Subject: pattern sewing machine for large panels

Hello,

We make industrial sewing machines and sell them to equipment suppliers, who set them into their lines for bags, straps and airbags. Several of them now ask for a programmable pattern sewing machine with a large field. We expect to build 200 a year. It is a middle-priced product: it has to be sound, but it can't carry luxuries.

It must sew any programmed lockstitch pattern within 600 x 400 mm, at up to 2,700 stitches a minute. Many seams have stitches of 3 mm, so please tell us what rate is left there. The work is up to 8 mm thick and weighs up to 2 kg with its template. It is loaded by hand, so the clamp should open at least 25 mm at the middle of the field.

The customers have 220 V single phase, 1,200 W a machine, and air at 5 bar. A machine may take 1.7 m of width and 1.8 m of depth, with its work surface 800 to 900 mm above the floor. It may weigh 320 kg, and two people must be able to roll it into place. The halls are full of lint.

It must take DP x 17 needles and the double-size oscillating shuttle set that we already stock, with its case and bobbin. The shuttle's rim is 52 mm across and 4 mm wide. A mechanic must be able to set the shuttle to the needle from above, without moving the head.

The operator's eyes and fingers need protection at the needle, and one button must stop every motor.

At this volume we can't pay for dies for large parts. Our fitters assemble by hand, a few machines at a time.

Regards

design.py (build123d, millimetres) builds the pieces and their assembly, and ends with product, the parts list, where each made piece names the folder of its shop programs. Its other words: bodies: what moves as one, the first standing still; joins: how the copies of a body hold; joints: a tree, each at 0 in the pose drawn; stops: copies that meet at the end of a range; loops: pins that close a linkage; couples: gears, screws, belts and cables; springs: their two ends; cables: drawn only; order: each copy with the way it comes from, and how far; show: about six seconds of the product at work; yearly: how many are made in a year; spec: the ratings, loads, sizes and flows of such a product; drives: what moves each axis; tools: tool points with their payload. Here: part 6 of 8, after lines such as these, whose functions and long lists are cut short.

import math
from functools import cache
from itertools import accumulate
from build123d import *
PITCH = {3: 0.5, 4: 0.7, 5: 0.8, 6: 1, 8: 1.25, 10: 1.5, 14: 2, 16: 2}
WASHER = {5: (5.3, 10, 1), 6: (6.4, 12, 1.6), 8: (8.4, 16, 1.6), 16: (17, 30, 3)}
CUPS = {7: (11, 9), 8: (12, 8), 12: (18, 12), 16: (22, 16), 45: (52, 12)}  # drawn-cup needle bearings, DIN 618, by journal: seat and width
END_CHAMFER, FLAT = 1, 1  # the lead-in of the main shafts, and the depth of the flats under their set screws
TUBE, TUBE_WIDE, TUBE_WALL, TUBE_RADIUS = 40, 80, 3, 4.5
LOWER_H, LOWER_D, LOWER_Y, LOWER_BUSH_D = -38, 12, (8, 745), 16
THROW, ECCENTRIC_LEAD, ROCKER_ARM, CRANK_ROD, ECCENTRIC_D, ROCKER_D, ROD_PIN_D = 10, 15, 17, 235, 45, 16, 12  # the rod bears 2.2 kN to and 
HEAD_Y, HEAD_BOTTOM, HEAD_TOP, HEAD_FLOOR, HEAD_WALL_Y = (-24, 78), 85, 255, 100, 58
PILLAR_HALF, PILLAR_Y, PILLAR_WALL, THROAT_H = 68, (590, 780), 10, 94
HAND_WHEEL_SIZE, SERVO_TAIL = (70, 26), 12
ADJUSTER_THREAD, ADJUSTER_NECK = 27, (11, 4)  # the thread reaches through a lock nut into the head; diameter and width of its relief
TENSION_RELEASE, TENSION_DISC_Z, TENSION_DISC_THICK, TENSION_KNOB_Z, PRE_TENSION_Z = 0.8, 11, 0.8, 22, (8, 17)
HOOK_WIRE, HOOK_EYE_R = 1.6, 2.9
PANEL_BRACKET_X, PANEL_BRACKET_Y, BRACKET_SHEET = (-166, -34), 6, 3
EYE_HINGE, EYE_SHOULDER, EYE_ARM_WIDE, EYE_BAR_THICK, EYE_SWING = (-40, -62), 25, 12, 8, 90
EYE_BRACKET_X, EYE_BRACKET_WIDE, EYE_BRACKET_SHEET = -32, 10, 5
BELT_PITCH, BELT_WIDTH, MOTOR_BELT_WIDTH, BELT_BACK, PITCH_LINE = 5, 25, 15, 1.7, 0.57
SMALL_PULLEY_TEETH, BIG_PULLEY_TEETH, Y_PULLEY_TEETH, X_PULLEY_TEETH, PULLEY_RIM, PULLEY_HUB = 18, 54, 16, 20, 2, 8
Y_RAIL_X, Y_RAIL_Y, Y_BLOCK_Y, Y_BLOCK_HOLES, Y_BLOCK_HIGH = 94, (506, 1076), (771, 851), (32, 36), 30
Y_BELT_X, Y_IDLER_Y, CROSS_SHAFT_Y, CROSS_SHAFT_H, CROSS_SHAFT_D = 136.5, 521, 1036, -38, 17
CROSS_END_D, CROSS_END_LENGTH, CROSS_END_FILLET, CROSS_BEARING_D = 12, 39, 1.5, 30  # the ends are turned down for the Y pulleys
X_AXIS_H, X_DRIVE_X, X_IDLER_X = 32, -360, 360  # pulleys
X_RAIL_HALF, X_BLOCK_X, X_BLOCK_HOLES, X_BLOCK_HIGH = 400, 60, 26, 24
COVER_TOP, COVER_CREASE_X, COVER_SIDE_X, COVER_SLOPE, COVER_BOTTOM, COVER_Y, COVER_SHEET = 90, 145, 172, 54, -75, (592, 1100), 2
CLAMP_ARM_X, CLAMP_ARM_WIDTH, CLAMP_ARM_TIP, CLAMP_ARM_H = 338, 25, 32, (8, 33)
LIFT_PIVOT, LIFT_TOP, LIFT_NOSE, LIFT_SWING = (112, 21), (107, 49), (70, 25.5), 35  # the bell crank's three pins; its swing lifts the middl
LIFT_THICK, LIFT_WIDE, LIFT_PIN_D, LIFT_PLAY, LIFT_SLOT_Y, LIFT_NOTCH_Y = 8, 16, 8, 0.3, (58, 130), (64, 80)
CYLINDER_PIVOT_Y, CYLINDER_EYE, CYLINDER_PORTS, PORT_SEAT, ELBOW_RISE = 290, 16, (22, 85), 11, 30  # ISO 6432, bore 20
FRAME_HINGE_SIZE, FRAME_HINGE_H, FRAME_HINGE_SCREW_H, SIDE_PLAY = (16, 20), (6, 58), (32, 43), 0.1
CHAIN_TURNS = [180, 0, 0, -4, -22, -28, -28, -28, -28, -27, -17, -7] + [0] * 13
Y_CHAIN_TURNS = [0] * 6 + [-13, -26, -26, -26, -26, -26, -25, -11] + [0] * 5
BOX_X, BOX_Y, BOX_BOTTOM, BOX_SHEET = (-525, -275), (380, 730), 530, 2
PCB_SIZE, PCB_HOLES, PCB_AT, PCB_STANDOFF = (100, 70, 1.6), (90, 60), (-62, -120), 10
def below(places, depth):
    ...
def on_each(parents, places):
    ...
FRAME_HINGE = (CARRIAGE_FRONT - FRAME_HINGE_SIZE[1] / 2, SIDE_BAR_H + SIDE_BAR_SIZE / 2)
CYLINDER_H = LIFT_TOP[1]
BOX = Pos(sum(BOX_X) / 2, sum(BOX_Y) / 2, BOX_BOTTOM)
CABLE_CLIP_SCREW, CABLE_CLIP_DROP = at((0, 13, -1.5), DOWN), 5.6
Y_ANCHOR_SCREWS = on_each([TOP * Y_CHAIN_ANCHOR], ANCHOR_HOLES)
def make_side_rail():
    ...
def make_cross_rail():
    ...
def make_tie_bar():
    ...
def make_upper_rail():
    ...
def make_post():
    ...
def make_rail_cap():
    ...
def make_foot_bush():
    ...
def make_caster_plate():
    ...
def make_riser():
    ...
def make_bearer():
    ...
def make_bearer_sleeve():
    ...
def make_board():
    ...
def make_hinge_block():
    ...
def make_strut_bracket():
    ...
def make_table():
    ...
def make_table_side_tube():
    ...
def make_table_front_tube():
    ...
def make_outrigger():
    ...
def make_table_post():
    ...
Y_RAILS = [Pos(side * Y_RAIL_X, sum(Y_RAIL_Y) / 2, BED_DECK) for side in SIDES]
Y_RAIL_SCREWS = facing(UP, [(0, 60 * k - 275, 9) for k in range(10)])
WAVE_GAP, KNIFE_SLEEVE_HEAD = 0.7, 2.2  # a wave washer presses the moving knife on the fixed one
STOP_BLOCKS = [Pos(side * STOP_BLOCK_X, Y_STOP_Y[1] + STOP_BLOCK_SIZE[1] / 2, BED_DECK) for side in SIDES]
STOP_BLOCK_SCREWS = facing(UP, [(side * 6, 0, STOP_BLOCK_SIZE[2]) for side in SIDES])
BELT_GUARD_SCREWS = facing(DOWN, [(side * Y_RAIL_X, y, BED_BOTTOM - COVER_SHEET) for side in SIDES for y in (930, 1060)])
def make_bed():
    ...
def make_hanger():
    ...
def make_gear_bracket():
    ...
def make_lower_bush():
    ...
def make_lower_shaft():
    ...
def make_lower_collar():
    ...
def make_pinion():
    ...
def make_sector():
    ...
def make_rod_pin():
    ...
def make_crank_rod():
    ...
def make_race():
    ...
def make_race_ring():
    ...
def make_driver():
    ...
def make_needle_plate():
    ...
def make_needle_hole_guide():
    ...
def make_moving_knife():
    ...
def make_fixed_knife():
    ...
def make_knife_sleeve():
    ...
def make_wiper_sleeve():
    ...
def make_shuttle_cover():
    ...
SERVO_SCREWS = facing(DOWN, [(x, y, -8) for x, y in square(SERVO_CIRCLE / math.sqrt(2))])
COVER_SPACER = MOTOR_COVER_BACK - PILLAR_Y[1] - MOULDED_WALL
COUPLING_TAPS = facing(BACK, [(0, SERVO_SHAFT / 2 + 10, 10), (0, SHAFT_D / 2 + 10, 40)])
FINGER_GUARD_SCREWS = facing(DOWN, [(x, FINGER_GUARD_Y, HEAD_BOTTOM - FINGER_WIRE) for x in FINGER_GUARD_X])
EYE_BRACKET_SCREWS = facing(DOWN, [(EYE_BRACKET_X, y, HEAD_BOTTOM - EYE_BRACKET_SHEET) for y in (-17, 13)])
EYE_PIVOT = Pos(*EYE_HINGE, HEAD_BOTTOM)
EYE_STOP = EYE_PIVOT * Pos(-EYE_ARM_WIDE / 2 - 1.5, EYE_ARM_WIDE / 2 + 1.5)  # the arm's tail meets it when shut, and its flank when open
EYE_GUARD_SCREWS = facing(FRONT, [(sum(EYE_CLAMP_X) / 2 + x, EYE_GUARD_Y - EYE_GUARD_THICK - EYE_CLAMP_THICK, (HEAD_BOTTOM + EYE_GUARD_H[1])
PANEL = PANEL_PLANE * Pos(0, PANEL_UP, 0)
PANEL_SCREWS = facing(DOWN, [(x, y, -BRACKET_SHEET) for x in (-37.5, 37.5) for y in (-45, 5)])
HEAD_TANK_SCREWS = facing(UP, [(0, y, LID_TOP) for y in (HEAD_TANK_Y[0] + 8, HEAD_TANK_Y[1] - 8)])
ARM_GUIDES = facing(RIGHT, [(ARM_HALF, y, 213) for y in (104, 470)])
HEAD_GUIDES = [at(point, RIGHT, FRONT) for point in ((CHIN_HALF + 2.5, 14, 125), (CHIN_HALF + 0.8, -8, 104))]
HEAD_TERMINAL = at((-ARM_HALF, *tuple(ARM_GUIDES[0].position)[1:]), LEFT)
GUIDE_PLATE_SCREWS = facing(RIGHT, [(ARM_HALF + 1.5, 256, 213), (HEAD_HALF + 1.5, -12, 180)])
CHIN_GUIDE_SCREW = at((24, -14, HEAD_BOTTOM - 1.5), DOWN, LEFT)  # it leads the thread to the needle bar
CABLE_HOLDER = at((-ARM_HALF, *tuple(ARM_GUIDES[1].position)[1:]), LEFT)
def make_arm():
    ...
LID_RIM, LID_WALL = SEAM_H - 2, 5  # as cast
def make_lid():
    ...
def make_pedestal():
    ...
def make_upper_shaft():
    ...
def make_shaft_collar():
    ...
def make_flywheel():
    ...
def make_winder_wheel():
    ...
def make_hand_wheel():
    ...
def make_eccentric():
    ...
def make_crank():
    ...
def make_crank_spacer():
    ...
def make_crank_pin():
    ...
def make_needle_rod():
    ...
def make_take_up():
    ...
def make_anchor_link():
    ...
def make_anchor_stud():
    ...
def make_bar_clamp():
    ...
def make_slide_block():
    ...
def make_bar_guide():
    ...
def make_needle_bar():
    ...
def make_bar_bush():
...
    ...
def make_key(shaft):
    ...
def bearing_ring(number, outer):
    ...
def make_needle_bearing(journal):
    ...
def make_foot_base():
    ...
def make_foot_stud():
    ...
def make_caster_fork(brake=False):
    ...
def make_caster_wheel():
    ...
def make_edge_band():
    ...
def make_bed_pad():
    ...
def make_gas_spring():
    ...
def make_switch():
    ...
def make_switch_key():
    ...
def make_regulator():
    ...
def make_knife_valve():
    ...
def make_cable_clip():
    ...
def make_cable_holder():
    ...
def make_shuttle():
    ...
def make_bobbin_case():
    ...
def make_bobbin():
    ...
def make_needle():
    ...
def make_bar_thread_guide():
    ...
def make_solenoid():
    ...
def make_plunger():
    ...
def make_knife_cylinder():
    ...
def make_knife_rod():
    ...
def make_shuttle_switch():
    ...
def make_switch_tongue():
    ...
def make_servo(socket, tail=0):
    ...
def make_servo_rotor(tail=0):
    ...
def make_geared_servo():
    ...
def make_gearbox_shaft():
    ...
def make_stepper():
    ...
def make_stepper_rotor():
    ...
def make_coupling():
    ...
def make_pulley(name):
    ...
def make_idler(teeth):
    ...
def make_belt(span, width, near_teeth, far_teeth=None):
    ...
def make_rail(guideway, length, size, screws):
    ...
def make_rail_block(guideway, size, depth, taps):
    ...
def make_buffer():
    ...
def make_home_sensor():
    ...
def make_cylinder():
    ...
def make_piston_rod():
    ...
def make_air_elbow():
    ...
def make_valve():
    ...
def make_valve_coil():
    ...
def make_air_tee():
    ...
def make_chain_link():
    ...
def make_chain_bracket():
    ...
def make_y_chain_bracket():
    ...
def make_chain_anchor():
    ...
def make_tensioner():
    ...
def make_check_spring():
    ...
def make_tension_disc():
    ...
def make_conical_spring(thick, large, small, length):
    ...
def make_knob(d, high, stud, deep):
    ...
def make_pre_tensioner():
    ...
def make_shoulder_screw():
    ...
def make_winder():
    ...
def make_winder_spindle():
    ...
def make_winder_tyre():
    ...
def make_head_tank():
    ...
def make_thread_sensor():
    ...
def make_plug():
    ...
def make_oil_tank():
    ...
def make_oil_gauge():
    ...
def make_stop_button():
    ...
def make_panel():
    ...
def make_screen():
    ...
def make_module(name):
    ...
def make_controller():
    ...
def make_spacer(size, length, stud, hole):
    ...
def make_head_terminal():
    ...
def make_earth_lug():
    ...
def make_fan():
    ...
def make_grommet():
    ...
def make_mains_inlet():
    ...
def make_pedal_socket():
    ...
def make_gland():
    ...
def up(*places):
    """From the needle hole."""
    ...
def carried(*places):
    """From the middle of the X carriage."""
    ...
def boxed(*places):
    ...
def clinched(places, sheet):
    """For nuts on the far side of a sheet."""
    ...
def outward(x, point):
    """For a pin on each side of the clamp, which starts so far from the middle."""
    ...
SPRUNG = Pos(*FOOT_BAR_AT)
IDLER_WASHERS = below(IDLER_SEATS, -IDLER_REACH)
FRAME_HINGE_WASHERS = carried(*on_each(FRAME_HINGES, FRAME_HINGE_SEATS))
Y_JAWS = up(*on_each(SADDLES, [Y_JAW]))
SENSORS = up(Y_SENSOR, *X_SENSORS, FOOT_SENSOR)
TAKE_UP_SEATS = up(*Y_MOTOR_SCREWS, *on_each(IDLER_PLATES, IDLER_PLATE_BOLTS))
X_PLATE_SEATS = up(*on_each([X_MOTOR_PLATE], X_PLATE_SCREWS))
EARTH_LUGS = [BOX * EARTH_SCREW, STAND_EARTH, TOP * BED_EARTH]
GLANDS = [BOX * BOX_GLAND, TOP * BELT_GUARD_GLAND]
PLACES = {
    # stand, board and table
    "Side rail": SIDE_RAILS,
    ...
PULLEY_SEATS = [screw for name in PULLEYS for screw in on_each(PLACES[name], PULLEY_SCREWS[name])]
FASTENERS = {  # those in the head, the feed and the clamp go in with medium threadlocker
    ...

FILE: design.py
    "Panel screw": ("ISO7380 M4x8", up(*on_each([PANEL], PANEL_SCREWS))),
    "Finger guard screw": ("ISO7380 M4x8", up(*FINGER_GUARD_SCREWS)),
    "Thread hook screw": ("ISO7380 M4x8", up(*below(HEAD_GUIDES, -HOOK_WIRE))),
    "Eye bracket screw": ("ISO7380 M4x12", up(*EYE_BRACKET_SCREWS)),
    "Eye stop pin": ("ISO2338 3x12", up(*below([EYE_STOP], EYE_BRACKET_SHEET))),
    "Eye arm washer": ("DIN137 M6", up(*below([EYE_PIVOT], WAVE_GAP - EYE_SHOULDER))),
    "Eye guard screw": ("ISO7380 M3x10", up(*EYE_GUARD_SCREWS)),
    "Guide plate screw": ("ISO7380 M4x8", up(*GUIDE_PLATE_SCREWS, CHIN_GUIDE_SCREW)),
    "Cable holder screw": ("ISO7380 M5x10", up(CABLE_HOLDER * CABLE_HOLDER_SCREW)),
    "Y rail screw": ("ISO4762 M5x20", up(*on_each(Y_RAILS, Y_RAIL_SCREWS))),
    "Y motor screw": ("ISO4762 M5x14", up(*on_each([Y_MOTOR], SERVO_SCREWS))),
    "Slot washer": ("ISO7089 M6", TAKE_UP_SEATS),
    "Motor bracket screw": ("ISO4762 M6x14", below(TAKE_UP_SEATS[:4], -WASHER[6][2])),
    "Idler plate screw": ("ISO7380 M6x25", below(TAKE_UP_SEATS[4:], -WASHER[6][2])),
    "Pulley screw": ("ISO4026 M5x5", below(PULLEY_SEATS[:1], FLAT) + PULLEY_SEATS[1:]),  # the first bears on the flat of the Y motor's shaft
    "Idler washer": ("ISO7089 M8", up(*IDLER_WASHERS)),
    "Idler screw": ("ISO4762 M8x55", up(*below(IDLER_WASHERS, -WASHER[8][2]))),
    "Saddle screw": ("ISO4762 M5x16", up(*SADDLE_SCREWS)),
    "Y striker screw": ("ISO4762 M5x16", up(*Y_STRIKER_SCREWS)),

    "Stop block screw": ("ISO4762 M5x55", up(*on_each(STOP_BLOCKS, STOP_BLOCK_SCREWS))),
    "Y clamp screw": ("ISO4762 M5x16", up(*on_each(SADDLES, Y_CLAMP_SCREWS))),
    "Y jaw screw": ("ISO7380 M3x10", below(on_each(Y_JAWS, Y_JAW_HOLES), -Y_JAW_SIZE[1])),
    "Y bar bolt": ("ISO4762 M6x55", up(*on_each(Y_BARS, Y_BAR_BOLTS))),
    "Beam bolt": ("ISO4762 M5x25", up(*on_each(Y_BARS, BEAM_BOLTS))),
    "Cross plate screw": ("ISO4762 M5x12", up(*on_each(CROSS_PLATES, CROSS_PLATE_SCREWS))),
    "Sensor screw": ("ISO7380 M4x16", on_each(SENSORS, [SENSOR_SCREW])),
    "Standoff screw": ("ISO4762 M5x80", up(*STANDOFF_SCREWS)),
    "Cover screw": ("ISO7380 M4x6", up(*COVER_SCREWS)),
    "Cover nut": ("CLINCH M4", up(*clinched(COVER_SCREWS, 2 * COVER_SHEET))),
    "Belt guard screw": ("ISO7380 M4x10", up(*BELT_GUARD_SCREWS)),
    "Beam end screw": ("ISO7380 M4x12", up(*BEAM_END_SCREWS)),
    "Idler cover screw": ("ISO4762 M4x8", up(*on_each([IDLER_COVER], IDLER_COVER_SCREWS))),
    "X rail screw": ("ISO4762 M4x16", up(*on_each([X_RAIL], X_RAIL_SCREWS))),
    "X motor screw": ("ISO10642 M5x20", up(*on_each([X_MOTOR_PLATE], below(X_MOTOR_TAPS, -10)))),
    "X plate washer": ("ISO7089 M5", X_PLATE_SEATS),
    "X plate screw": ("ISO4762 M5x20", below(X_PLATE_SEATS, -WASHER[5][2])),
    "X block screw": ("ISO4762 M4x10", carried(*X_BLOCK_SCREWS)),
    "Tongue screw": ("ISO10642 M4x12", carried(*TONGUE_SCREWS)),
    "Tongue dowel": ("ISO2338 5x12", carried(*below(TONGUE_DOWELS, 12))),
    "X striker screw": ("ISO4762 M5x25", carried(*X_STRIKER_SCREWS)),
    "X jaw screw": ("ISO10642 M3x20", carried(*X_JAW_SCREWS)),
    "Flag screw": ("ISO7380 M4x8", carried(*X_FLAG_SCREWS)),
    "End block screw": ("ISO4762 M4x40", carried(*on_each(END_BLOCKS, END_BLOCK_SCREWS))),
    "Valve screw": ("ISO4762 M4x35", carried(*on_each([VALVE], VALVE_SCREWS))),
    "Air tee screw": ("ISO4762 M4x16", carried(AIR_TEE * AIR_TEE_SCREW)),
    "Hose clip screw": ("ISO7380 M4x8", carried(*on_each(HOSE_CLIPS, [CABLE_CLIP_SCREW]))),
    "Feed plate screw": ("ISO7380 M4x8", carried(*FEED_PLATE_SCREWS)),
    "Clamp arm bolt": ("ISO4762 M6x16", carried(*on_each(CLAMP_ARMS, CLAMP_ARM_BOLTS))),
    "Cylinder pin": ("ISO2338 8x24", outward(CLAMP_ARM_X - 12, (CYLINDER_PIVOT_Y, CYLINDER_H))),
    "Clevis pin": ("ISO2338 8x16", outward(CLAMP_ARM_X - CLEVIS / 2, LIFT_TOP)),
    "Lift pivot": ("ISO2338 8x30", outward(CLAMP_ARM_X - CLAMP_ARM_WIDTH / 2, LIFT_PIVOT)),
    "Lift pin": ("ISO2338 8x30", outward(CLAMP_ARM_X + LIFT_THICK / 2 - 30, LIFT_NOSE)),
    "Fork screw": ("ISO10642 M4x16", carried(*on_each(LIFT_FORKS, FORK_SCREWS))),
    "Frame hinge pin": ("ISO2338 6x30", outward(FRAME_HINGE_X - FRAME_HINGE_SIZE[0] / 2, FRAME_HINGE)),
    "Frame hinge washer": ("ISO7089 M5", FRAME_HINGE_WASHERS),
    "Frame hinge screw": ("ISO4762 M5x30", below(FRAME_HINGE_WASHERS, -WASHER[5][2])),
    "Side bar screw": ("ISO4762 M4x12", carried(*on_each(SIDE_BARS, SIDE_BAR_SCREWS))),
    "Rear bar screw": ("ISO4762 M4x8", carried(*on_each([REAR_BAR], REAR_BAR_SCREWS))),
    "Chain holder screw": ("ISO4762 M4x12", up(*CHAIN_HOLDER_SCREWS)),
    "Chain anchor screw": ("ISO4762 M4x8", up(*CHAIN_ANCHOR_SCREWS)),
    "Chain nut": ("CLINCH M4", up(*clinched(CHAIN_ANCHOR_SCREWS, 6))),
    "Y bracket screw": ("ISO4762 M4x10", up(*Y_BRACKET_SCREWS)),
    "Y anchor screw": ("TAPPING 4.2x19", Y_ANCHOR_SCREWS),
    "Box nut": ("CLINCH M4", boxed(*clinched(BOX_M4, BOX_SHEET))),
    "Small box nut": ("CLINCH M3", boxed(*clinched(BOX_M3, BOX_SHEET))),
    "Box panel screw": ("ISO7380 M4x6", boxed(*on_each(BOX_PANELS, BOX_PANEL_SCREWS))),
    "Module screw": ("ISO4762 M4x6", boxed(*MODULE_SCREWS)),
    "Earth screw": ("ISO4762 M4x6", below(EARTH_LUGS, -1.5)),
    "Terminal screw": ("ISO4762 M5x12", up(HEAD_TERMINAL * Pos(0, 0, 4))),
    "Output board screw": ("ISO4762 M3x6", boxed(*on_each([PCB], PCB_SCREWS))),
    "Fan screw": ("ISO4762 M4x20", boxed(*on_each([BOX_FAN], FAN_SCREWS))),
    "Inlet screw": ("ISO7380 M3x8", boxed(*on_each([BOX_INLET], INLET_SCREWS))),
    "Gland nut": ("ISO4035 M16x1.5", clinched([*GLANDS, BOX * BOX_SOCKET], BOX_SHEET)),
}
PLACES |= {name: places for name, (_, places) in FASTENERS.items()}


def copies(piece, name):
    return [place * piece for place in PLACES[name]]


def fasteners(name):
    return copies(standard(FASTENERS[name][0]), name)


if __name__ == "__main__":
    assembly = Compound(children=[
        *copies(make_side_rail(), "Side rail"),  # Side rail
        *copies(make_cross_rail(), "Cross rail"),  # Cross rail
        *copies(make_tie_bar(), "Tie bar"),  # Tie bar
        *copies(make_upper_rail(), "Upper rail"),  # Upper rail
        *copies(make_post(), "Post"),  # Post
        *copies(make_rail_cap(), "Rail cap"),  # Rail cap
        *copies(make_foot_bush(), "Foot bush"),  # Foot bush
        *copies(make_caster_plate(), "Caster plate"),  # Caster plate
        *copies(make_riser(), "Riser"),  # Riser
        *copies(make_bearer(), "Bearer"),  # Bearer
        *copies(make_foot_base(), "Foot base"),  # Foot base
        *copies(make_foot_stud(), "Foot stud"),  # Foot stud
        *copies(make_caster_fork(), "Caster fork"),  # Caster fork
        *copies(make_caster_wheel(), "Caster wheel"),  # Caster wheel
        *copies(make_caster_fork(brake=True), "Brake caster fork"),  # Brake caster fork
        *copies(make_caster_wheel(), "Brake caster wheel"),  # Brake caster wheel
        *copies(make_spring_washer(6), "Caster washer"),  # Caster washer
        *copies(make_spring_washer(10), "Riser washer"),  # Riser washer
        *copies(make_board(), "Board"),  # Board
        *copies(make_edge_band(), "Edge band"),  # Edge band
        *copies(make_bed_pad(), "Bed pad"),  # Bed pad
        *copies(make_hinge_block(), "Hinge block"),  # Hinge block
        *copies(make_bearer_sleeve(), "Bearer sleeve"),  # Bearer sleeve
        *copies(make_strut_bracket(), "Strut bracket"),  # Strut bracket
        *copies(make_gas_spring(), "Gas spring"),  # Gas spring
        *copies(make_switch(), "Switch"),  # Switch
        *copies(make_switch_key(), "Off key"),  # Off key
        *copies(make_switch_key(), "On key"),  # On key
        *copies(make_regulator(), "Regulator"),  # Regulator
        *copies(make_knife_valve(), "Knife valve"),  # Knife valve
        *copies(make_cable_clip(), "Cable clip"),  # Cable clip
        *copies(make_table(), "Table"),  # Table
        *copies(make_table_side_tube(), "Table side tube"),  # Table side tube
        *copies(make_table_front_tube(), "Table front tube"),  # Table front tube
        *copies(make_outrigger(), "Outrigger"),  # Outrigger
        *copies(make_table_post(), "Table post"),  # Table post
        *copies(make_bed(), "Bed"),  # Bed
        *copies(make_hanger(), "Hanger"),  # Hanger
        *copies(make_gear_bracket(), "Gear bracket"),  # Gear bracket
        *copies(make_lower_bush(), "Lower bush"),  # Lower bush
        *copies(make_lower_shaft(), "Lower shaft"),  # Lower shaft
        *copies(make_lower_collar(), "Lower collar"),  # Lower collar
        *copies(make_pinion(), "Pinion"),  # Pinion
        *copies(make_sector(), "Sector"),  # Sector
        *copies(make_needle_bearing(ROCKER_D), "Rocker bearing"),  # Rocker bearing
        *copies(make_needle_bearing(LOWER_D), "Pinion bearing"),  # Pinion bearing
        *copies(make_needle_bearing(ECCENTRIC_D), "Big end bearing"),  # Big end bearing
        *copies(make_needle_bearing(ROD_PIN_D), "Small end bearing"),  # Small end bearing
        *copies(make_rod_pin(), "Rod pin"),  # Rod pin
        *copies(make_crank_rod(), "Crank rod"),  # Crank rod
        *copies(make_race(), "Race"),  # Race
        *copies(make_race_ring(), "Race ring"),  # Race ring
        *copies(make_driver(), "Driver"),  # Driver
        *copies(make_shuttle(), "Shuttle"),  # Shuttle
        *copies(make_bobbin_case(), "Bobbin case"),  # Bobbin case
        *copies(make_bobbin(), "Bobbin"),  # Bobbin
        *copies(make_needle_plate(), "Needle plate"),  # Needle plate
        *copies(make_needle_hole_guide(), "Needle hole guide"),  # Needle hole guide
        *copies(make_fixed_knife(), "Fixed knife"),  # Fixed knife
        *copies(make_moving_knife(), "Moving knife"),  # Moving knife
        *copies(make_knife_sleeve(), "Knife sleeve"),  # Knife sleeve
        *copies(make_knife_cylinder(), "Knife cylinder"),  # Knife cylinder
        *copies(make_knife_rod(), "Knife rod"),  # Knife rod
        *copies(make_shuttle_cover(), "Shuttle cover"),  # Shuttle cover
        *copies(make_shuttle_switch(), "Shuttle switch"),  # Shuttle switch
        *copies(make_switch_tongue(), "Switch tongue"),  # Switch tongue
        *copies(make_arm(), "Arm"),  # Arm
        *copies(make_lid(), "Lid"),  # Lid
        *copies(make_pedestal(), "Pedestal"),  # Pedestal
        *copies(bearing_ring("6004", outer=True), "Front bearing"),  # Front bearing
        *copies(bearing_ring("6004", outer=False), "Front inner ring"),  # Front inner ring
        *copies(bearing_ring("6904", outer=True), "Middle bearing"),  # Middle bearing
        *copies(bearing_ring("6904", outer=False), "Middle inner ring"),  # Middle inner ring
        *copies(bearing_ring("6204", outer=True), "Rear bearing"),  # Rear bearing
        *copies(bearing_ring("6204", outer=False), "Rear inner ring"),  # Rear inner ring
        *copies(make_upper_shaft(), "Upper shaft"),  # Upper shaft
        *copies(make_shaft_collar(), "Shaft collar"),  # Shaft collar
        *copies(make_flywheel(), "Flywheel"),  # Flywheel
        *copies(make_winder_wheel(), "Winder wheel"),  # Winder wheel
        *copies(make_hand_wheel(), "Hand wheel"),  # Hand wheel
        *copies(make_eccentric(), "Eccentric"),  # Eccentric
        *copies(make_coupling(), "Coupling"),  # Coupling
        *copies(make_servo(MAIN_SOCKET, SERVO_TAIL), "Servo"),  # Servo
        *copies(make_servo_rotor(SERVO_TAIL), "Servo rotor"),  # Servo rotor
        *copies(make_crank(), "Crank"),  # Crank
        *copies(make_crank_spacer(), "Crank spacer"),  # Crank spacer
        *copies(make_crank_pin(), "Crank pin"),  # Crank pin
        *copies(make_needle_rod(), "Needle rod"),  # Needle rod
        *copies(make_take_up(), "Take-up"),  # Take-up
        *copies(make_needle_bearing(8), "Needle rod bearing"),  # Needle rod bearing
        *copies(make_needle_bearing(7), "Take-up bearing"),  # Take-up bearing
        *copies(make_anchor_link(), "Anchor link"),  # Anchor link
        *copies(make_anchor_stud(), "Anchor stud"),  # Anchor stud
        *copies(make_bar_clamp(), "Bar clamp"),  # Bar clamp
        *copies(make_slide_block(), "Slide block"),  # Slide block
        *copies(make_bar_guide(), "Bar guide"),  # Bar guide
        *copies(make_needle_bar(), "Needle bar"),  # Needle bar
        *copies(make_needle(), "Needle"),  # Needle
        *copies(make_bar_thread_guide(), "Bar thread guide"),  # Bar thread guide
        *copies(make_bar_bush(), "Bar bush"),  # Bar bush
        *copies(make_top_bush(), "Top bush"),  # Top bush
        *copies(make_foot_bar(), "Foot bar"),  # Foot bar
        *copies(make_foot_bracket(), "Foot bracket"),  # Foot bracket
        *copies(make_foot_spring(), "Foot spring"),  # Foot spring
        *copies(make_foot_adjuster(), "Foot adjuster"),  # Foot adjuster
        *copies(make_foot(), "Foot"),  # Foot
        *copies(make_finger_guard(), "Finger guard"),  # Finger guard
        *copies(make_foot_lever(), "Foot lever"),  # Foot lever
        *copies(make_hop_rod(), "Hop rod"),  # Hop rod
        *copies(make_height_crank(), "Height crank"),  # Height crank
        *copies(make_stepper_bracket(), "Stepper bracket"),  # Stepper bracket
        *copies(make_stepper(), "Stepper"),  # Stepper
        *copies(make_stepper_rotor(), "Stepper rotor"),  # Stepper rotor
        *copies(make_wiper(), "Wiper"),  # Wiper
        *copies(make_wiper_post(), "Wiper post"),  # Wiper post
        *copies(make_wiper_sleeve(), "Wiper sleeve"),  # Wiper sleeve
        *copies(make_solenoid(), "Solenoid"),  # Solenoid
        *copies(make_plunger(), "Plunger"),  # Plunger
        *copies(make_face_plate(), "Face plate"),  # Face plate
        *copies(make_side_cover(), "Side cover"),  # Side cover
        *copies(make_motor_cover(), "Motor cover"),  # Motor cover
        *copies(make_head_terminal(), "Head terminal"),  # Head terminal
        *copies(make_spacer(4, COVER_SPACER, 8, 10), "Cover spacer"),  # Cover spacer
        *copies(make_take_up_guard(), "Take-up guard"),  # Take-up guard
        *copies(make_panel_bracket(), "Panel bracket"),  # Panel bracket
        *copies(make_panel(), "Panel"),  # Panel
        *copies(make_screen(), "Screen"),  # Screen
        *copies(make_eye_guard(), "Eye guard"),  # Eye guard
        *copies(make_eye_bracket(), "Eye bracket"),  # Eye bracket
        *copies(make_eye_arm(), "Eye arm"),  # Eye arm
        *copies(make_eye_clamp(), "Eye clamp"),  # Eye clamp
        *copies(make_shoulder_screw(), "Shoulder screw"),  # Shoulder screw
        *copies(make_thread_pin(), "Thread pin"),  # Thread pin
        *copies(make_guide_pin(), "Guide pin"),  # Guide pin
        *copies(make_thread_hook(), "Thread hook"),  # Thread hook
        *copies(make_guide_plate(), "Guide plate"),  # Guide plate
        *copies(make_tensioner(), "Tensioner"),  # Tensioner
        *copies(make_check_spring(), "Check spring"),  # Check spring
        *copies(make_conical_spring(1.2, 13, 9, TENSION_KNOB_Z - TENSION_DISC_Z - TENSION_DISC_THICK), "Tension spring"),  # Tension spring
        *copies(make_knob(17, 14, 6, 10), "Tension knob"),  # Tension knob
        *copies(make_tension_disc(), "Tension disc"),  # Tension disc
        *copies(make_tension_disc(), "Inner tension disc"),  # Inner tension disc
        *copies(make_pre_tensioner(), "Pre-tensioner"),  # Pre-tensioner
        *copies(make_conical_spring(1, 9.5, 6.5, PRE_TENSION_Z[1] - PRE_TENSION_Z[0]), "Pre-tension spring"),  # Pre-tension spring
        *copies(make_knob(12, 8, 4, 6), "Pre-tension nut"),  # Pre-tension nut
        *copies(make_knob(12, 8, 4, 6), "Winder tension nut"),  # Winder tension nut
        *copies(make_knob(16, 13, 4, 6), "Pre-tension knob"),  # Pre-tension knob
        *copies(make_winder(), "Winder"),  # Winder
        *copies(make_winder_spindle(), "Winder spindle"),  # Winder spindle
        *copies(make_winder_tyre(), "Winder tyre"),  # Winder tyre
        *copies(make_head_tank(), "Head oil tank"),  # Head oil tank
        *copies(make_thread_sensor(), "Thread sensor"),  # Thread sensor
        *copies(make_plug(), "Plug"),  # Plug
        *copies(make_oil_tank(), "Oil tank"),  # Oil tank
        *copies(make_oil_gauge(), "Oil gauge"),  # Oil gauge
        *copies(make_cable_holder(), "Cable holder"),  # Cable holder
        *copies(make_stop_button(), "Stop button"),  # Stop button
        *copies(standard("ISO4035 M22"), "Button nut"),  # Button nut
        *copies(make_rail(Y_GUIDEWAY, Y_RAIL_Y[1] - Y_RAIL_Y[0], 5, Y_RAIL_SCREWS), "Y rail"),  # Y rail
        *copies(make_rail_block(Y_GUIDEWAY, 5, Y_BLOCK_THREAD, Y_BLOCK_TAPS), "Y block"),  # Y block
        *copies(make_motor_bracket(), "Motor bracket"),  # Motor bracket
        *copies(make_servo(Y_SOCKET), "Y servo"),  # Y servo
        *copies(make_servo_rotor(), "Y servo rotor"),  # Y servo rotor
        *copies(make_pulley("Small pulley"), "Small pulley"),  # Small pulley
        *copies(make_pulley("Big pulley"), "Big pulley"),  # Big pulley
        *copies(make_belt(math.dist(*MOTOR_BELT_ENDS), MOTOR_BELT_WIDTH, SMALL_PULLEY_TEETH, BIG_PULLEY_TEETH), "Motor belt"),  # Motor belt
        *copies(make_cross_shaft(), "Cross shaft"),  # Cross shaft
        *copies(make_key(CROSS_END_D), "Key"),  # Key
        *copies(make_key(CROSS_SHAFT_D), "Big key"),  # Big key
        *copies(bearing_ring("6903", outer=True), "Cross bearing"),  # Cross bearing
        *copies(bearing_ring("6903", outer=False), "Cross inner ring"),  # Cross inner ring
        *copies(make_pulley_spacer(), "Pulley spacer"),  # Pulley spacer
        *copies(make_pulley("Y pulley"), "Y pulley"),  # Y pulley
        *copies(make_idler_pin(), "Idler pin"),  # Idler pin
        *copies(make_idler_plate(), "Idler plate"),  # Idler plate
        *copies(make_idler_stud(), "Idler stud"),  # Idler stud
        *copies(make_idler(Y_PULLEY_TEETH), "Idler"),  # Idler
        *copies(make_belt(CROSS_SHAFT_Y - Y_IDLER_Y, BELT_WIDTH, Y_PULLEY_TEETH), "Y belt"),  # Y belt
        *copies(make_saddle(), "Saddle"),  # Saddle
        *copies(make_y_striker(), "Y striker"),  # Y striker
        *copies(make_stop_block(), "Stop block"),  # Stop block
        *copies(make_y_clamp(), "Y clamp"),  # Y clamp
        *copies(make_y_jaw(), "Y jaw"),  # Y jaw
        *copies(make_y_bar(), "Y bar"),  # Y bar
        *copies(make_cross_plate(), "Cross plate"),  # Cross plate
        *copies(make_buffer(), "Buffer"),  # Buffer
        *copies(make_home_sensor(), "Home sensor"),  # Home sensor
        *copies(make_standoff(), "Standoff"),  # Standoff
        *copies(make_right_cover(), "Right cover"),  # Right cover
        *copies(make_left_cover(), "Left cover"),  # Left cover
        *copies(make_cover_top(), "Cover top"),  # Cover top
        *copies(make_belt_guard(), "Belt guard"),  # Belt guard
        *copies(make_beam(), "Beam"),  # Beam
        *copies(make_beam_end(), "Beam end"),  # Beam end
        *copies(make_idler_cover(), "Idler cover"),  # Idler cover
        *copies(make_rail(X_GUIDEWAY, 2 * X_RAIL_HALF, 4, X_RAIL_SCREWS), "X rail"),  # X rail
        *copies(make_rail_block(X_GUIDEWAY, 4, X_BLOCK_THREAD, X_BLOCK_TAPS), "X block"),  # X block
        *copies(make_x_motor_plate(), "X motor plate"),  # X motor plate
        *copies(make_geared_servo(), "Geared servo"),  # Geared servo
        *copies(make_gearbox_shaft(), "Gearbox shaft"),  # Gearbox shaft
        *copies(make_pulley("X pulley"), "X pulley"),  # X pulley
        *copies(make_idler(X_PULLEY_TEETH), "X idler"),  # X idler
        *copies(make_belt(X_IDLER_X - X_DRIVE_X, BELT_WIDTH, X_PULLEY_TEETH), "X belt"),  # X belt
        *copies(make_carriage(), "Carriage"),  # Carriage
        *copies(make_tongue(), "Tongue"),  # Tongue
        *copies(make_x_striker(), "X striker"),  # X striker
        *copies(make_x_jaw(), "X jaw"),  # X jaw
        *copies(make_sensor_flag(), "Sensor flag"),  # Sensor flag
        *copies(make_end_block(), "End block"),  # End block
        *copies(make_valve(), "Valve"),  # Valve
        *copies(make_valve_coil(), "Valve coil"),  # Valve coil
        *copies(make_air_tee(), "Air tee"),  # Air tee
        *copies(make_cable_clip(), "Hose clip"),  # Hose clip
        *copies(make_feed_plate(), "Feed plate"),  # Feed plate
        *copies(make_right_clamp_arm(), "Right clamp arm"),  # Right clamp arm
        *copies(make_left_clamp_arm(), "Left clamp arm"),  # Left clamp arm
        *copies(make_lift_crank(), "Lift crank"),  # Lift crank
        *copies(make_lift_fork(), "Lift fork"),  # Lift fork
        *copies(make_frame_hinge(), "Frame hinge"),  # Frame hinge
        *copies(make_air_elbow(), "Air elbow"),  # Air elbow
        *copies(make_cylinder(), "Cylinder"),  # Cylinder
        *copies(make_piston_rod(), "Piston rod"),  # Piston rod
        *copies(make_frame(), "Frame"),  # Frame
        *copies(make_side_bar(), "Side bar"),  # Side bar
        *copies(make_rear_bar(), "Rear bar"),  # Rear bar
        *copies(make_chain_bracket(), "Chain bracket"),  # Chain bracket
        *copies(make_y_chain_bracket(), "Y chain bracket"),  # Y chain bracket
        *copies(make_chain_link(), "Chain link"),  # Chain link
        *copies(make_chain_anchor(), "Chain anchor"),  # Chain anchor
        *copies(make_chain_holder(), "Chain holder"),  # Chain holder
        *copies(make_box_tray(), "Box tray"),  # Box tray
        *copies(make_box_panel(), "Box panel"),  # Box panel
        *copies(make_output_board(), "Output board"),  # Output board
        *copies(make_earth_lug(), "Earth lug"),  # Earth lug
        *copies(make_spacer(3, PCB_STANDOFF, 5, 7), "Board spacer"),  # Board spacer
        *copies(make_fan(), "Fan"),  # Fan
        *copies(make_grommet(), "Grommet"),  # Grommet
        *copies(make_gland(), "Gland"),  # Gland
        *copies(make_pedal_socket(), "Pedal socket"),  # Pedal socket
        *copies(make_mains_inlet(), "Mains inlet"),  # Mains inlet
        *copies(make_module("Servo drive"), "Servo drive"),  # Servo drive
        *copies(make_module("Stepper drive"), "Stepper drive"),  # Stepper drive
        *copies(make_module("Power supply"), "Power supply"),  # Power supply
        *copies(make_controller(), "Controller"),  # Controller
        *copies(make_module("Contactor"), "Contactor"),  # Contactor
        *copies(make_module("Mains filter"), "Mains filter"),  # Mains filter
        *fasteners("Riser bolt"),  # Riser bolt
        *fasteners("Foot washer"),  # Foot washer
        *fasteners("Foot nut"),  # Foot nut
        *fasteners("Caster screw"),  # Caster screw
        *fasteners("Board washer"),  # Board washer
        *fasteners("Board bolt"),  # Board bolt
        *fasteners("Board nut"),  # Board nut
        *fasteners("Table post bolt"),  # Table post bolt
        *fasteners("Hinge screw"),  # Hinge screw
        *fasteners("Wood screw"),  # Wood screw
        *fasteners("Strut bolt"),  # Strut bolt
        *fasteners("Strut nut"),  # Strut nut
        *fasteners("Strut screw"),  # Strut screw
        *fasteners("Table screw"),  # Table screw
        *fasteners("Hinge pin"),  # Hinge pin
        *fasteners("Hanger bolt"),  # Hanger bolt
        *fasteners("Hanger dowel"),  # Hanger dowel
        *fasteners("Lower collar screw"),  # Lower collar screw
        *fasteners("Pinion pin"),  # Pinion pin
        *fasteners("Driver pin"),  # Driver pin
        *fasteners("Race screw"),  # Race screw
        *fasteners("Plate screw"),  # Plate screw
        *fasteners("Shuttle cover pin"),  # Shuttle cover pin
        *fasteners("Shuttle switch screw"),  # Shuttle switch screw
        *fasteners("Switch tongue screw"),  # Switch tongue screw
        *fasteners("Switch tongue nut"),  # Switch tongue nut
        *fasteners("Fixed knife screw"),  # Fixed knife screw
        *fasteners("Knife washer"),  # Knife washer
        *fasteners("Knife screw"),  # Knife screw
        *fasteners("Knife cylinder screw"),  # Knife cylinder screw
        *fasteners("Solenoid screw"),  # Solenoid screw
        *fasteners("Arm dowel"),  # Arm dowel
        *fasteners("Arm bolt"),  # Arm bolt
        *fasteners("Pedestal bolt"),  # Pedestal bolt
        *fasteners("Shaft screw"),  # Shaft screw
        *fasteners("Coupling screw"),  # Coupling screw
        *fasteners("Hand wheel screw"),  # Hand wheel screw
        *fasteners("Main motor screw"),  # Main motor screw
        *fasteners("Crank screw"),  # Crank screw
        *fasteners("Crank pin screw"),  # Crank pin screw
        *fasteners("Knee pin"),  # Knee pin
        *fasteners("Anchor washer"),  # Anchor washer
        *fasteners("Anchor screw"),  # Anchor screw
        *fasteners("Bar screw"),  # Bar screw
        *fasteners("Guide bolt"),  # Guide bolt
        *fasteners("Needle screw"),  # Needle screw
        *fasteners("Foot screw"),  # Foot screw
        *fasteners("Foot bracket screw"),  # Foot bracket screw
        *fasteners("Adjuster nut"),  # Adjuster nut
        *fasteners("Foot pin"),  # Foot pin
        *fasteners("Fulcrum pin"),  # Fulcrum pin
        *fasteners("Hop pin"),  # Hop pin
        *fasteners("Height screw"),  # Height screw
        *fasteners("Stepper screw"),  # Stepper screw
        *fasteners("Stepper bracket screw"),  # Stepper bracket screw
        *fasteners("Wiper screw"),  # Wiper screw
        *fasteners("Wiper post screw"),  # Wiper post screw
        *fasteners("Lid screw"),  # Lid screw
        *fasteners("Winder screw"),  # Winder screw
        *fasteners("Head tank screw"),  # Head tank screw
        *fasteners("Face screw"),  # Face screw
        *fasteners("Side cover screw"),  # Side cover screw
        *fasteners("Motor cover screw"),  # Motor cover screw
        *fasteners("Guard screw"),  # Guard screw
        *fasteners("Panel bracket screw"),  # Panel bracket screw
        *fasteners("Panel screw"),  # Panel screw
        *fasteners("Eye bracket screw"),  # Eye bracket screw
        *fasteners("Finger guard screw"),  # Finger guard screw
        *fasteners("Thread hook screw"),  # Thread hook screw
        *fasteners("Eye stop pin"),  # Eye stop pin
        *fasteners("Eye arm washer"),  # Eye arm washer
        *fasteners("Eye guard screw"),  # Eye guard screw
        *fasteners("Guide plate screw"),  # Guide plate screw
        *fasteners("Cable holder screw"),  # Cable holder screw
        *fasteners("Y rail screw"),  # Y rail screw
        *fasteners("Y motor screw"),  # Y motor screw
        *fasteners("Slot washer"),  # Slot washer
        *fasteners("Motor bracket screw"),  # Motor bracket screw
        *fasteners("Idler plate screw"),  # Idler plate screw
        *fasteners("Pulley screw"),  # Pulley screw
        *fasteners("Idler washer"),  # Idler washer
        *fasteners("Idler screw"),  # Idler screw
        *fasteners("Saddle screw"),  # Saddle screw
        *fasteners("Y striker screw"),  # Y striker screw
        *fasteners("Stop block screw"),  # Stop block screw
        *fasteners("Y clamp screw"),  # Y clamp screw
        *fasteners("Y jaw screw"),  # Y jaw screw
        *fasteners("Y bar bolt"),  # Y bar bolt
        *fasteners("Beam bolt"),  # Beam bolt
        *fasteners("Cross plate screw"),  # Cross plate screw
        *fasteners("Sensor screw"),  # Sensor screw
        *fasteners("Standoff screw"),  # Standoff screw
        *fasteners("Cover screw"),  # Cover screw
        *fasteners("Cover nut"),  # Cover nut
        *fasteners("Belt guard screw"),  # Belt guard screw
        *fasteners("Beam end screw"),  # Beam end screw
        *fasteners("Idler cover screw"),  # Idler cover screw
        *fasteners("X rail screw"),  # X rail screw
        *fasteners("X motor screw"),  # X motor screw
        *fasteners("X plate washer"),  # X plate washer
        *fasteners("X plate screw"),  # X plate screw
        *fasteners("X block screw"),  # X block screw
        *fasteners("Tongue screw"),  # Tongue screw
        *fasteners("Tongue dowel"),  # Tongue dowel
        *fasteners("X striker screw"),  # X striker screw
        *fasteners("X jaw screw"),  # X jaw screw
        *fasteners("Flag screw"),  # Flag screw
        *fasteners("End block screw"),  # End block screw
        *fasteners("Valve screw"),  # Valve screw
        *fasteners("Air tee screw"),  # Air tee screw
        *fasteners("Hose clip screw"),  # Hose clip screw
        *fasteners("Feed plate screw"),  # Feed plate screw

        *fasteners("Clamp arm bolt"),  # Clamp arm bolt
        *fasteners("Cylinder pin"),  # Cylinder pin
        *fasteners("Clevis pin"),  # Clevis pin
        *fasteners("Lift pin"),  # Lift pin
        *fasteners("Lift pivot"),  # Lift pivot
        *fasteners("Fork screw"),  # Fork screw
        *fasteners("Frame hinge pin"),  # Frame hinge pin
        *fasteners("Frame hinge washer"),  # Frame hinge washer
        *fasteners("Frame hinge screw"),  # Frame hinge screw
        *fasteners("Side bar screw"),  # Side bar screw
        *fasteners("Rear bar screw"),  # Rear bar screw
        *fasteners("Chain holder screw"),  # Chain holder screw
        *fasteners("Chain anchor screw"),  # Chain anchor screw
        *fasteners("Chain nut"),  # Chain nut
        *fasteners("Y bracket screw"),  # Y bracket screw
        *fasteners("Y anchor screw"),  # Y anchor screw
        *fasteners("Box nut"),  # Box nut
        *fasteners("Small box nut"),  # Small box nut
        *fasteners("Box panel screw"),  # Box panel screw
        *fasteners("Module screw"),  # Module screw
        *fasteners("Earth screw"),  # Earth screw
        *fasteners("Terminal screw"),  # Terminal screw
        *fasteners("Output board screw"),  # Output board screw
        *fasteners("Fan screw"),  # Fan screw
        *fasteners("Inlet screw"),  # Inlet screw
        *fasteners("Gland nut"),  # Gland nut
    ])


# ---------------------------------------------------------------- the product

WHITE, STAND_GREY, PLASTIC, ALUMINIUM, BLACK_STEEL = "#f3f2ed paint", "#e6e4de paint", "#f3f2ed plastic", "aluminium", "blackened steel"
MADE = [  # material, finish, pieces
    ("mild steel S235", STAND_GREY, ["Side rail", "Cross rail", "Tie bar", "Upper rail", "Post", "Rail cap", "Foot bush", "Caster plate", "Riser", "Bearer", "Bearer sleeve",
                                     "Table side tube", "Table front tube", "Outrigger", "Table post"]),
    ("mild steel S235", "zinc steel", ["Hinge block", "Motor bracket", "Stepper bracket", "Chain holder", "Idler plate", "Sensor flag", "Standoff", "Stop block", "X striker"]),
    ("mild steel S235", WHITE, ["Panel bracket"]),
    ("mild steel S235", BLACK_STEEL, ["Y striker"]),
    ("steel DC01", STAND_GREY, ["Strut bracket", "Box tray", "Box panel"]),
    ("steel DC01", WHITE, ["Right cover", "Left cover", "Cover top", "Belt guard", "Shuttle cover"]),
    ("steel DC01", BLACK_STEEL, ["Eye clamp"]),
    ("plywood", "#f4f0e8 paint", ["Board"]),
    ("stainless steel 304", "stainless steel", ["Table", "Needle plate", "Frame", "Feed plate", "Eye bracket", "Guide plate", "Wiper", "Finger guard", "Thread hook", "Beam end", "Idler cover"]),
    ("stainless steel 303", "stainless steel", ["Guide pin", "Thread pin", "Foot adjuster"]),
    ("cast iron", WHITE, ["Bed", "Arm"]),
    ("aluminium A356", WHITE, ["Lid", "Take-up guard"]),
    ("aluminium 6061-T6", ALUMINIUM, ["Hanger", "Gear bracket", "Pedestal", "Wiper post", "Saddle", "Y clamp", "Y bar", "Cross plate", "X motor plate", "Carriage", "Tongue",
                                      "Y jaw", "X jaw", "End block", "Right clamp arm", "Left clamp arm", "Side bar", "Rear bar", "Frame hinge", "Eye arm"]),
    ("aluminium 6063-T6", ALUMINIUM, ["Beam"]),
    ("aluminium 7075-T6", ALUMINIUM, ["Crank rod"]),
    ("phosphor bronze", "bronze", ["Lower bush", "Bar bush", "Top bush", "Needle rod", "Anchor link", "Slide block", "Hop rod"]),
    ("hardened shaft steel", "steel", ["Lower shaft", "Needle bar", "Foot bar"]),
    ("free-cutting steel 11SMnPb30", BLACK_STEEL, ["Lower collar", "Shaft collar", "Crank spacer", "Pulley spacer", "Flywheel", "Winder wheel"]),
    ("bearing steel 100Cr6", "steel", ["Idler stud", "Idler pin", "Rod pin", "Anchor stud", "Race"]),
    ("alloy steel 42CrMo4", "steel", ["Pinion", "Driver", "Crank", "Take-up", "Bar clamp", "Cross shaft"]),
    ("alloy steel 42CrMo4", "chrome", ["Foot"]),
    ("case-hardening steel 16MnCr5", "steel", ["Sector", "Eccentric", "Crank pin"]),
    ("steel C45", "steel", ["Upper shaft", "Knife sleeve", "Wiper sleeve", "Bar guide", "Foot bracket", "Foot lever", "Height crank", "Lift crank", "Lift fork"]),
    ("tool steel O1", "steel", ["Fixed knife", "Moving knife", "Needle hole guide"]),
    ("acrylic", "clear", ["Eye guard"]),
    ("acetal (POM)", PLASTIC, ["Hand wheel"]),
    ("spring steel", "steel", ["Race ring", "Foot spring"]),
    ("ABS", PLASTIC, ["Face plate", "Side cover", "Motor cover"]),
    ("FR4", "green plastic", ["Output board"]),
]


def xyz(place):
    return [round(value, 3) for value in place.position]


def threads(size, depth, places, male=False, pitch=None):
    return [{"male": male, "d": size, "pitch": pitch or PITCH[size], "from": xyz(place), "to": xyz(place * Pos(0, 0, -depth))} for place in places]


def bought(name, material, finish, grams=None, **more):
    return {"bought": name, "material": material, "finish": finish, **({"grams": grams} if grams else {}), **more}


SERVO = "AC servo motor 750 W, 220 V, 2.39 N m, 3000 rpm, flange 80, with encoder"
MAIN_SERVO = SERVO + " and second shaft end 12"
GEARED_SERVO = "AC servo motor 400 W, 220 V, 1.27 N m, flange 60, with encoder and planetary gearbox 3:1"
STEPPER_MOTOR = "stepper motor NEMA 23, 54 long, 24 V 2.8 A, 1.4 N m"
AIR_CYLINDER = "air cylinder ISO 6432, bore 20, stroke 25, double acting, with bushed eye and clevis"
KNIFE_AIR_CYLINDER = "compact air cylinder, bore 16, stroke 8, single acting, pulling, with return spring"
PULL_SOLENOID = "pull solenoid 24 V 20 W, stroke 12, with return spring"
TONGUE_SWITCH = "safety switch with separate tongue, latching with 30 N, 2 NC, 24 V 4 A"
HOOK_SET = "shuttle hook, double size, with bobbin case and bobbin"
POWER_SWITCH = "on/off power switch 250 V 10 A with overload trip"
TOUCH_PANEL = "touch panel 7 inch, 24 V 6 W"
AIR_VALVE = "solenoid valve 5/3, closed centre, two coils of 24 V 3 W at one end, with throttles"
LEVELLING_FOOT, CASTER, TENSION_UNIT = "levelling foot 85, M16", "swivel castor 63 x 32", "thread tension assembly M16, with check spring and release solenoid 24 V 10 W"
PRE_TENSION, BOBBIN_WINDER = "thread pre-tension, M5", "bobbin winder, friction driven, with trip lever"
BOUGHT = {
    "Foot base": bought(LEVELLING_FOOT, "PA6-GF30", "black plastic"),
    "Foot stud": bought(LEVELLING_FOOT, "steel", "zinc steel", threads=threads(16, 62, [Pos(0, 0, 118)], True)),
    "Caster fork": bought(CASTER, "steel", BLACK_STEEL, 290),
    "Caster wheel": bought(CASTER, "PA6", "black plastic"),
    "Brake caster fork": bought(CASTER + ", with brake", "steel", BLACK_STEEL, 340),
    "Brake caster wheel": bought(CASTER + ", with brake", "PA6", "black plastic"),
    **{name: bought(f"spring lock washer DIN 127 B, M{size}", "spring steel", "zinc steel") for name, size in (("Caster washer", 6), ("Riser washer", 10))},
    "Edge band": bought("PVC edge band 40 x 1.5", "PVC", "#e3c23c plastic", flexible=True),
    "Bed pad": bought("rubber pad 80 x 40 x 6", "rubber NBR", "black rubber"),
    "Gas spring": bought("locking gas spring 22/10, 500 N, which latches at full stroke", "steel", "black paint", 750),
    "Switch": bought(POWER_SWITCH, "ABS", "#a9adb0 plastic", 220),
    "Off key": bought(POWER_SWITCH, "ABS", "#d8281e plastic"),
    "On key": bought(POWER_SWITCH, "ABS", "#16a05a plastic"),
    "Regulator": bought("filter regulator G1/4 with gauge and pressure switch", "aluminium", ALUMINIUM, 380),
    "Knife valve": bought("solenoid valve 3/2, 24 V 2 W", "aluminium", ALUMINIUM, 90),
    "Knife cylinder": bought(KNIFE_AIR_CYLINDER, "aluminium", ALUMINIUM),
    "Knife rod": bought(KNIFE_AIR_CYLINDER, "steel", "chrome"),
    "Shuttle switch": bought(TONGUE_SWITCH, "PA6-GF30", "black plastic", 80),
    "Switch tongue": bought(TONGUE_SWITCH, "steel", "zinc steel"),
    "Cable clip": bought("P-clip for 8 mm cable", "PA6", "black plastic"),
    "Hose clip": bought("P-clip for 8 mm hose", "PA6", PLASTIC),
    "Cable holder": bought("cable holder 45 x 17, for a screw M5", "PA6", PLASTIC),
    "Shuttle": bought(HOOK_SET, "steel", "chrome"),
    "Bobbin case": bought(HOOK_SET, "steel", "chrome"),
    "Bobbin": bought(HOOK_SET, "aluminium", ALUMINIUM),
    "Needle": bought("sewing needle DP x 17, size 18", "steel", "chrome"),
    "Bar thread guide": bought("needle bar thread guide, for a bar of 8", "steel", "chrome"),
    "Solenoid": bought(PULL_SOLENOID, "steel", "zinc steel", 55),
    "Plunger": bought(PULL_SOLENOID, "steel", "steel"),
    **{name: {"bought": "BEARING 6004"} for name in ("Front bearing", "Front inner ring")},
    **{name: bought("ball bearing 6904-2RS, 20 x 37 x 9", "steel", "steel") for name in ("Middle bearing", "Middle inner ring")},
    **{name: {"bought": "BEARING 6204"} for name in ("Rear bearing", "Rear inner ring")},
    **{name: {"bought": "BEARING 6903"} for name in ("Cross bearing", "Cross inner ring")},
    **{name: bought("drawn-cup needle bearing HK{0:02}{2:02}, {0} x {1} x {2}".format(journal, *CUPS[journal]), "steel", "steel")
       for name, journal in (("Rocker bearing", ROCKER_D), ("Pinion bearing", LOWER_D), ("Big end bearing", ECCENTRIC_D), ("Small end bearing", ROD_PIN_D), ("Needle rod bearing", 8), ("Take-up bearing", 7))},
    "Coupling": bought("jaw coupling 40 x 50, bores 19 and 20", "aluminium", ALUMINIUM, threads=threads(6, 10, COUPLING_TAPS)),
    "Servo": bought(MAIN_SERVO, "aluminium", "black paint", 2150),
    "Servo rotor": bought(MAIN_SERVO, "steel", "steel"),
    "Y servo": bought(SERVO, "aluminium", "black paint", 2150),
    "Y servo rotor": bought(SERVO, "steel", "steel"),
    "Geared servo": bought(GEARED_SERVO, "aluminium", "black paint", 2000, threads=threads(5, 12, X_MOTOR_TAPS)),
    "Gearbox shaft": bought(GEARED_SERVO, "steel", "steel"),
    "Stepper": bought(STEPPER_MOTOR, "steel", "black paint", 680, threads=threads(4, 9, STEPPER_TAPS)),
    "Stepper rotor": bought(STEPPER_MOTOR, "steel", "steel"),
    "Panel": bought(TOUCH_PANEL, "ABS", "#fafafa plastic", 600, threads=threads(4, 8, below(PANEL_SCREWS, BRACKET_SHEET))),
    "Screen": bought(TOUCH_PANEL, "glass", "#7d8cb4 plastic"),
    "Tensioner": bought(TENSION_UNIT, "steel", "chrome", threads=threads(16, 12, [Pos()], True)),
    "Tension disc": bought(TENSION_UNIT, "steel", "brass"),
    "Inner tension disc": bought(TENSION_UNIT, "steel", "brass"),
    "Tension spring": bought(TENSION_UNIT, "spring steel", BLACK_STEEL),
    "Check spring": bought(TENSION_UNIT, "spring steel", "brass"),
    "Tension knob": bought(TENSION_UNIT, "ABS", PLASTIC),
    "Pre-tensioner": bought(PRE_TENSION, "steel", "chrome", threads=threads(5, 7, [Pos()], True)),
    "Pre-tension spring": bought(PRE_TENSION, "spring steel", BLACK_STEEL),
    "Pre-tension nut": bought(PRE_TENSION, "steel", BLACK_STEEL),
    "Winder tension nut": bought(PRE_TENSION, "steel", "chrome"),
    "Shoulder screw": bought("shoulder screw ISO 7379, 6 x 25, M5", "steel", "steel", threads=threads(5, 8.5, [Pos(0, 0, -1)], True)),
    "Pre-tension knob": bought(PRE_TENSION, "ABS", PLASTIC),
    "Winder": bought(BOBBIN_WINDER, "steel", "chrome"),
    "Winder spindle": bought(BOBBIN_WINDER, "steel", "chrome"),
    "Winder tyre": bought(BOBBIN_WINDER, "rubber NBR", "black rubber"),
    "Head oil tank": bought("oil reservoir 35 ml, with filler, two nuts M4 and five wicks", "PA6", "light grey plastic", 55, threads=threads(4, 9, below(HEAD_TANK_SCREWS, LID_WALL))),
    "Thread sensor": bought("thread-break sensor 24 V, M6", "steel", "chrome", threads=threads(6, 8, [Pos()], True)),
    "Plug": bought("rubber plug 8", "rubber NBR", "black rubber"),
    "Oil tank": bought("oil reservoir 35 ml, with filler, three wicks and a sealed port M22 x 1.5", "PA6", "light grey plastic", 60, threads=threads(22, 18, [Pos(0, 0, -PILLAR_WALL)], pitch=1.5)),
    "Oil gauge": bought("oil sight glass M22 x 1.5, long neck", "PA6", "dark grey plastic", threads=threads(22, 18, [Pos(0, 0, -6)], True, 1.5)),
    "Stop button": bought("emergency stop button 22, latching, 2 NC, 24 V", "PA6", "#d8281e plastic", 45, threads=threads(22, 14, [Pos()], True, 1.5)),
    "Button nut": bought("lock nut M22 x 1.5", "PA6", "black plastic", threads=threads(22, 8, [Pos(0, 0, 8)], pitch=1.5)),
    "Y rail": bought("guide rail HGR20, 570 long", "steel", "steel"),
    "Y block": bought("guide block HGH20CA", "steel", "steel", 300, threads=threads(5, Y_BLOCK_THREAD, Y_BLOCK_TAPS)),
    "X rail": bought("guide rail HGR15, 800 long", "steel", "steel"),
    "X block": bought("guide block HGL15CA", "steel", "steel", 140, threads=threads(4, X_BLOCK_THREAD, X_BLOCK_TAPS)),
    **{name: bought(f"timing pulley HTD 5M, {teeth} teeth, {width} wide, bore {hole}", *(("steel", BLACK_STEEL) if teeth < X_PULLEY_TEETH else ("aluminium", ALUMINIUM)),
                    threads=threads(5, 5, PULLEY_SCREWS[name])) for name, (teeth, hole, width) in PULLEYS.items()},
    "Key": bought("parallel key DIN 6885 A, 4 x 4 x 20", "steel", "steel"),
    "Big key": bought("parallel key DIN 6885 A, 5 x 5 x 20", "steel", "steel"),
    **{name: bought(f"toothed idler HTD 5M, {teeth} teeth, 25 wide, with needle bearings, bore 12", "aluminium", ALUMINIUM) for name, teeth in (("Idler", Y_PULLEY_TEETH), ("X idler", X_PULLEY_TEETH))},
    "Motor belt": bought("timing belt HTD 410-5M-15", "rubber CR", "black rubber"),
    "Y belt": bought("timing belt HTD 1110-5M-25", "rubber CR", "black rubber"),
    "X belt": bought("timing belt HTD 5M-25, open, 1540 long", "rubber CR", "black rubber"),  # its ends meet under the jaw; drawn closed
    "Buffer": bought("rubber buffer 12 x 10, with a stud M4", "rubber NBR", "black rubber", threads=threads(4, 8, [Pos()], True)),
    "Home sensor": bought("proximity switch 24 V, NPN", "ABS", "#ecebe4 plastic", 15),
    "Cylinder": bought(AIR_CYLINDER, "aluminium", "stainless steel", 120, threads=threads(G_EIGHTH[0], 6, PORT_TAPS, pitch=G_EIGHTH[1])),
    "Air elbow": bought("push-in swivel elbow G1/8, for 4 mm hose", "POM", PLASTIC, threads=threads(G_EIGHTH[0], 5, [Pos()], True, G_EIGHTH[1])),
    "Piston rod": bought(AIR_CYLINDER, "steel", "chrome"),
    "Valve": bought(AIR_VALVE, "aluminium", ALUMINIUM),
    "Valve coil": bought(AIR_VALVE, "PA6", "#6b5a3a plastic", 70),
    "Air tee": bought("push-in distributor block for 4 mm hose", "POM", PLASTIC),
    "Chain link": bought("drag chain link 15 x 20, pitch 25", "PA6-GF30", "black plastic"),
    "Chain bracket": bought("drag chain end bracket, pivoting", "aluminium", ALUMINIUM),
    "Chain anchor": bought("drag chain end link", "PA6-GF30", "black plastic"),
    "Y chain bracket": bought("drag chain end bracket, with flange", "PA6-GF30", "black plastic"),
    "Board spacer": bought("hexagon spacer M3 x 10, male and female", "brass", "brass", threads=threads(3, 5, [Pos()], True) + threads(3, 7, [Pos(0, 0, PCB_STANDOFF)])),
    "Cover spacer": bought("hexagon spacer M4 x 140, male and female", "steel", "zinc steel", threads=threads(4, 8, [Pos()], True) + threads(4, 10, [Pos(0, 0, COVER_SPACER)])),
    "Head terminal": bought("terminal block, 12 poles, 24 V", "PA6", "light grey plastic"),
    "Earth lug": bought("earth lug M4 with serrated lock washer", "brass", "brass"),
    "Fan": bought("fan 60 x 15, 24 V 2 W", "PBT-GF30", "black plastic", 45),
    "Grommet": bought("rubber grommet 44", "rubber EPDM", "black rubber"),
    "Gland": {"bought": "GLAND M16"},
    "Pedal socket": bought("panel socket GX16, 4 poles, 24 V, for the foot switch", "brass", "chrome", threads=threads(16, 11, [Pos()], True, 1.5)),
    "Mains inlet": bought("mains inlet IEC C14, 250 V 10 A", "PA6", "black plastic"),
    "Servo drive": bought("servo drive 220 V, 750 W, 5.5 A, 17 A peak", "ABS", "dark grey plastic", 900),
    "Stepper drive": bought("stepper drive 24 V 5 A", "aluminium", "black paint", 250),
    "Power supply": bought("power supply 220 V to 24 V 6.5 A, with fuse", "aluminium", ALUMINIUM, 480),
    "Controller": bought("pattern sewing controller, 4 axes, 24 V 10 W", "ABS", "dark grey plastic", 550),
    "Contactor": bought("contactor 250 V 12 A, 3 poles, coil 24 V", "PA6", "light grey plastic", 300),
    "Mains filter": bought("mains filter 250 V 10 A, with fuse", "steel", "zinc steel", 180),
    **{name: {"bought": kind} for name, (kind, _) in FASTENERS.items()},
}
PIECES = {name: {"folder": name.lower().replace(" ", "_").replace("-", "_"), "material": material, "finish": finish} for material, finish, names in MADE for name in names} | BOUGHT
PIECES["Arm"]["threads"] = threads(14, 19, [SPRUNG * Pos(0, 0, HEAD_TOP)]) + threads(5, 8, ARM_GUIDES)
PIECES["Guide pin"]["threads"] = threads(5, 5, [Pos(0, 0, -2)], True)
PIECES["Foot bush"]["threads"] = threads(16, TUBE + 1, [Pos(0, 0, TUBE + 1)])
PIECES["Foot adjuster"]["threads"] = threads(14, ADJUSTER_THREAD, [Pos(0, 0, ADJUSTER_THREAD)], True)


def each(*names):
    """All copies of each piece; a copy or a group stands for itself, and (piece, first, last) for a run of copies."""
    runs = [(name, 1, len(PLACES[name])) if name in PLACES else name for name in names]
    return [copy for run in runs for copy in ([run] if isinstance(run, str) else [f"{run[0]}-{k}" for k in range(run[1], run[2] + 1)])]


def place_of(copy):
    name, number = copy.rsplit("-", 1)
    return PLACES[name][int(number) - 1]


def axis_of(copy, sense=1):
    return tuple(round(sense * value, 4) + 0 for value in Plane(place_of(copy)).z_dir)


def joined(kind, first, second):
    """Each copy of the first to its like of the second, or to the only one."""
    first, second = each(first), each(*second) if isinstance(second, list) else each(second)
    return [[copy, second[k * len(second) // len(first)], kind] for k, copy in enumerate(first)]


def put(way, travel, *names):
    return [{"put": each(*names), "from": way, "travel": travel}]


def led(path, *names):
    return [{"put": each(*names), "path": path}]


def along(travel, *names, sense=1):
    """Each copy comes along its own axis."""
    ways = {}
    for copy in each(*names):
        ways.setdefault(axis_of(copy, sense), []).append(copy)
    return [{"put": same, "from": way, "travel": travel} for way, same in ways.items()]


def screwed(*names):
    """Each screw comes along its own axis, from a little more than its length away."""
    length = lambda name: float(FASTENERS[each(name)[0].rsplit("-", 1)[0]][0].split("x")[-1])
    return [step for name in names for step in along(length(name) + 2, name)]


def group(name, first, *steps):
    return [{"group": name, "steps": [{"put": each(*first) if isinstance(first, list) else each(first)}, *[step for run in steps for step in run]]}]


def laid(how, *names):
    return [{"put": [copy], "in_place": how} for copy in each(*names)]


def hinge(name, on, moves, copy, axis=None, **more):
    """A hinge on the axis of a copy."""
    return {"name": name, "type": "hinge", "on": on, "moves": moves, "at": xyz(place_of(copy)), "axis": axis or axis_of(copy), **more}


def slide(name, on, moves, copy, axis, low, high, **more):
    return {"name": name, "type": "slide", "on": on, "moves": moves, "at": xyz(place_of(copy)), "axis": axis, "range": [low, high], **more}


def pinned(first, second, place, **more):
    return {"between": [first, second], "at": xyz(place), "axis": tuple(round(value, 4) + 0 for value in Plane(place).z_dir), **more}


def slotted(first, second, place, angle):
    """A pin of the second runs in a slot of the first, which lies at the angle about the place's axis."""
    return pinned(first, second, place, type="slot", along=tuple(round(value, 4) for value in Plane(place * Rot(0, 0, angle)).x_dir))


LINKS, Y_LINKS = range(len(CHAIN_TURNS)), range(len(Y_CHAIN_TURNS))
SIDE_NAMES = list(enumerate(("right", "left"), 1))
BODIES = {
    "frame": each("Bed"),
    "upper shaft": each("Upper shaft", "Front inner ring", "Middle inner ring", "Rear inner ring", "Shaft collar", "Winder wheel", "Flywheel", "Eccentric", "Shaft screw", "Coupling", "Coupling screw",
                        "Servo rotor", "Hand wheel", "Hand wheel screw", "Crank", "Crank screw", "Crank spacer", "Crank pin", "Crank pin screw"),
    "winder": each("Winder spindle", "Winder tyre"),
    "tension disc": each("Tension disc"),
    "eye guard": each("Eye arm", "Eye guard", "Eye clamp", "Eye guard screw"),
    "needle rod": each("Needle rod", "Needle rod bearing"),
    "needle bar": each("Needle bar", "Bar clamp", "Bar screw", "Slide block", "Needle", "Bar thread guide", "Needle screw"),
    "take-up": each("Take-up", "Take-up bearing", "Knee pin"),
    "anchor link": each("Anchor link"),
    "crank rod": each("Crank rod", "Big end bearing", "Small end bearing"),
    "sector": each("Sector", "Rod pin", "Lower collar-3", "Lower collar screw-3"),
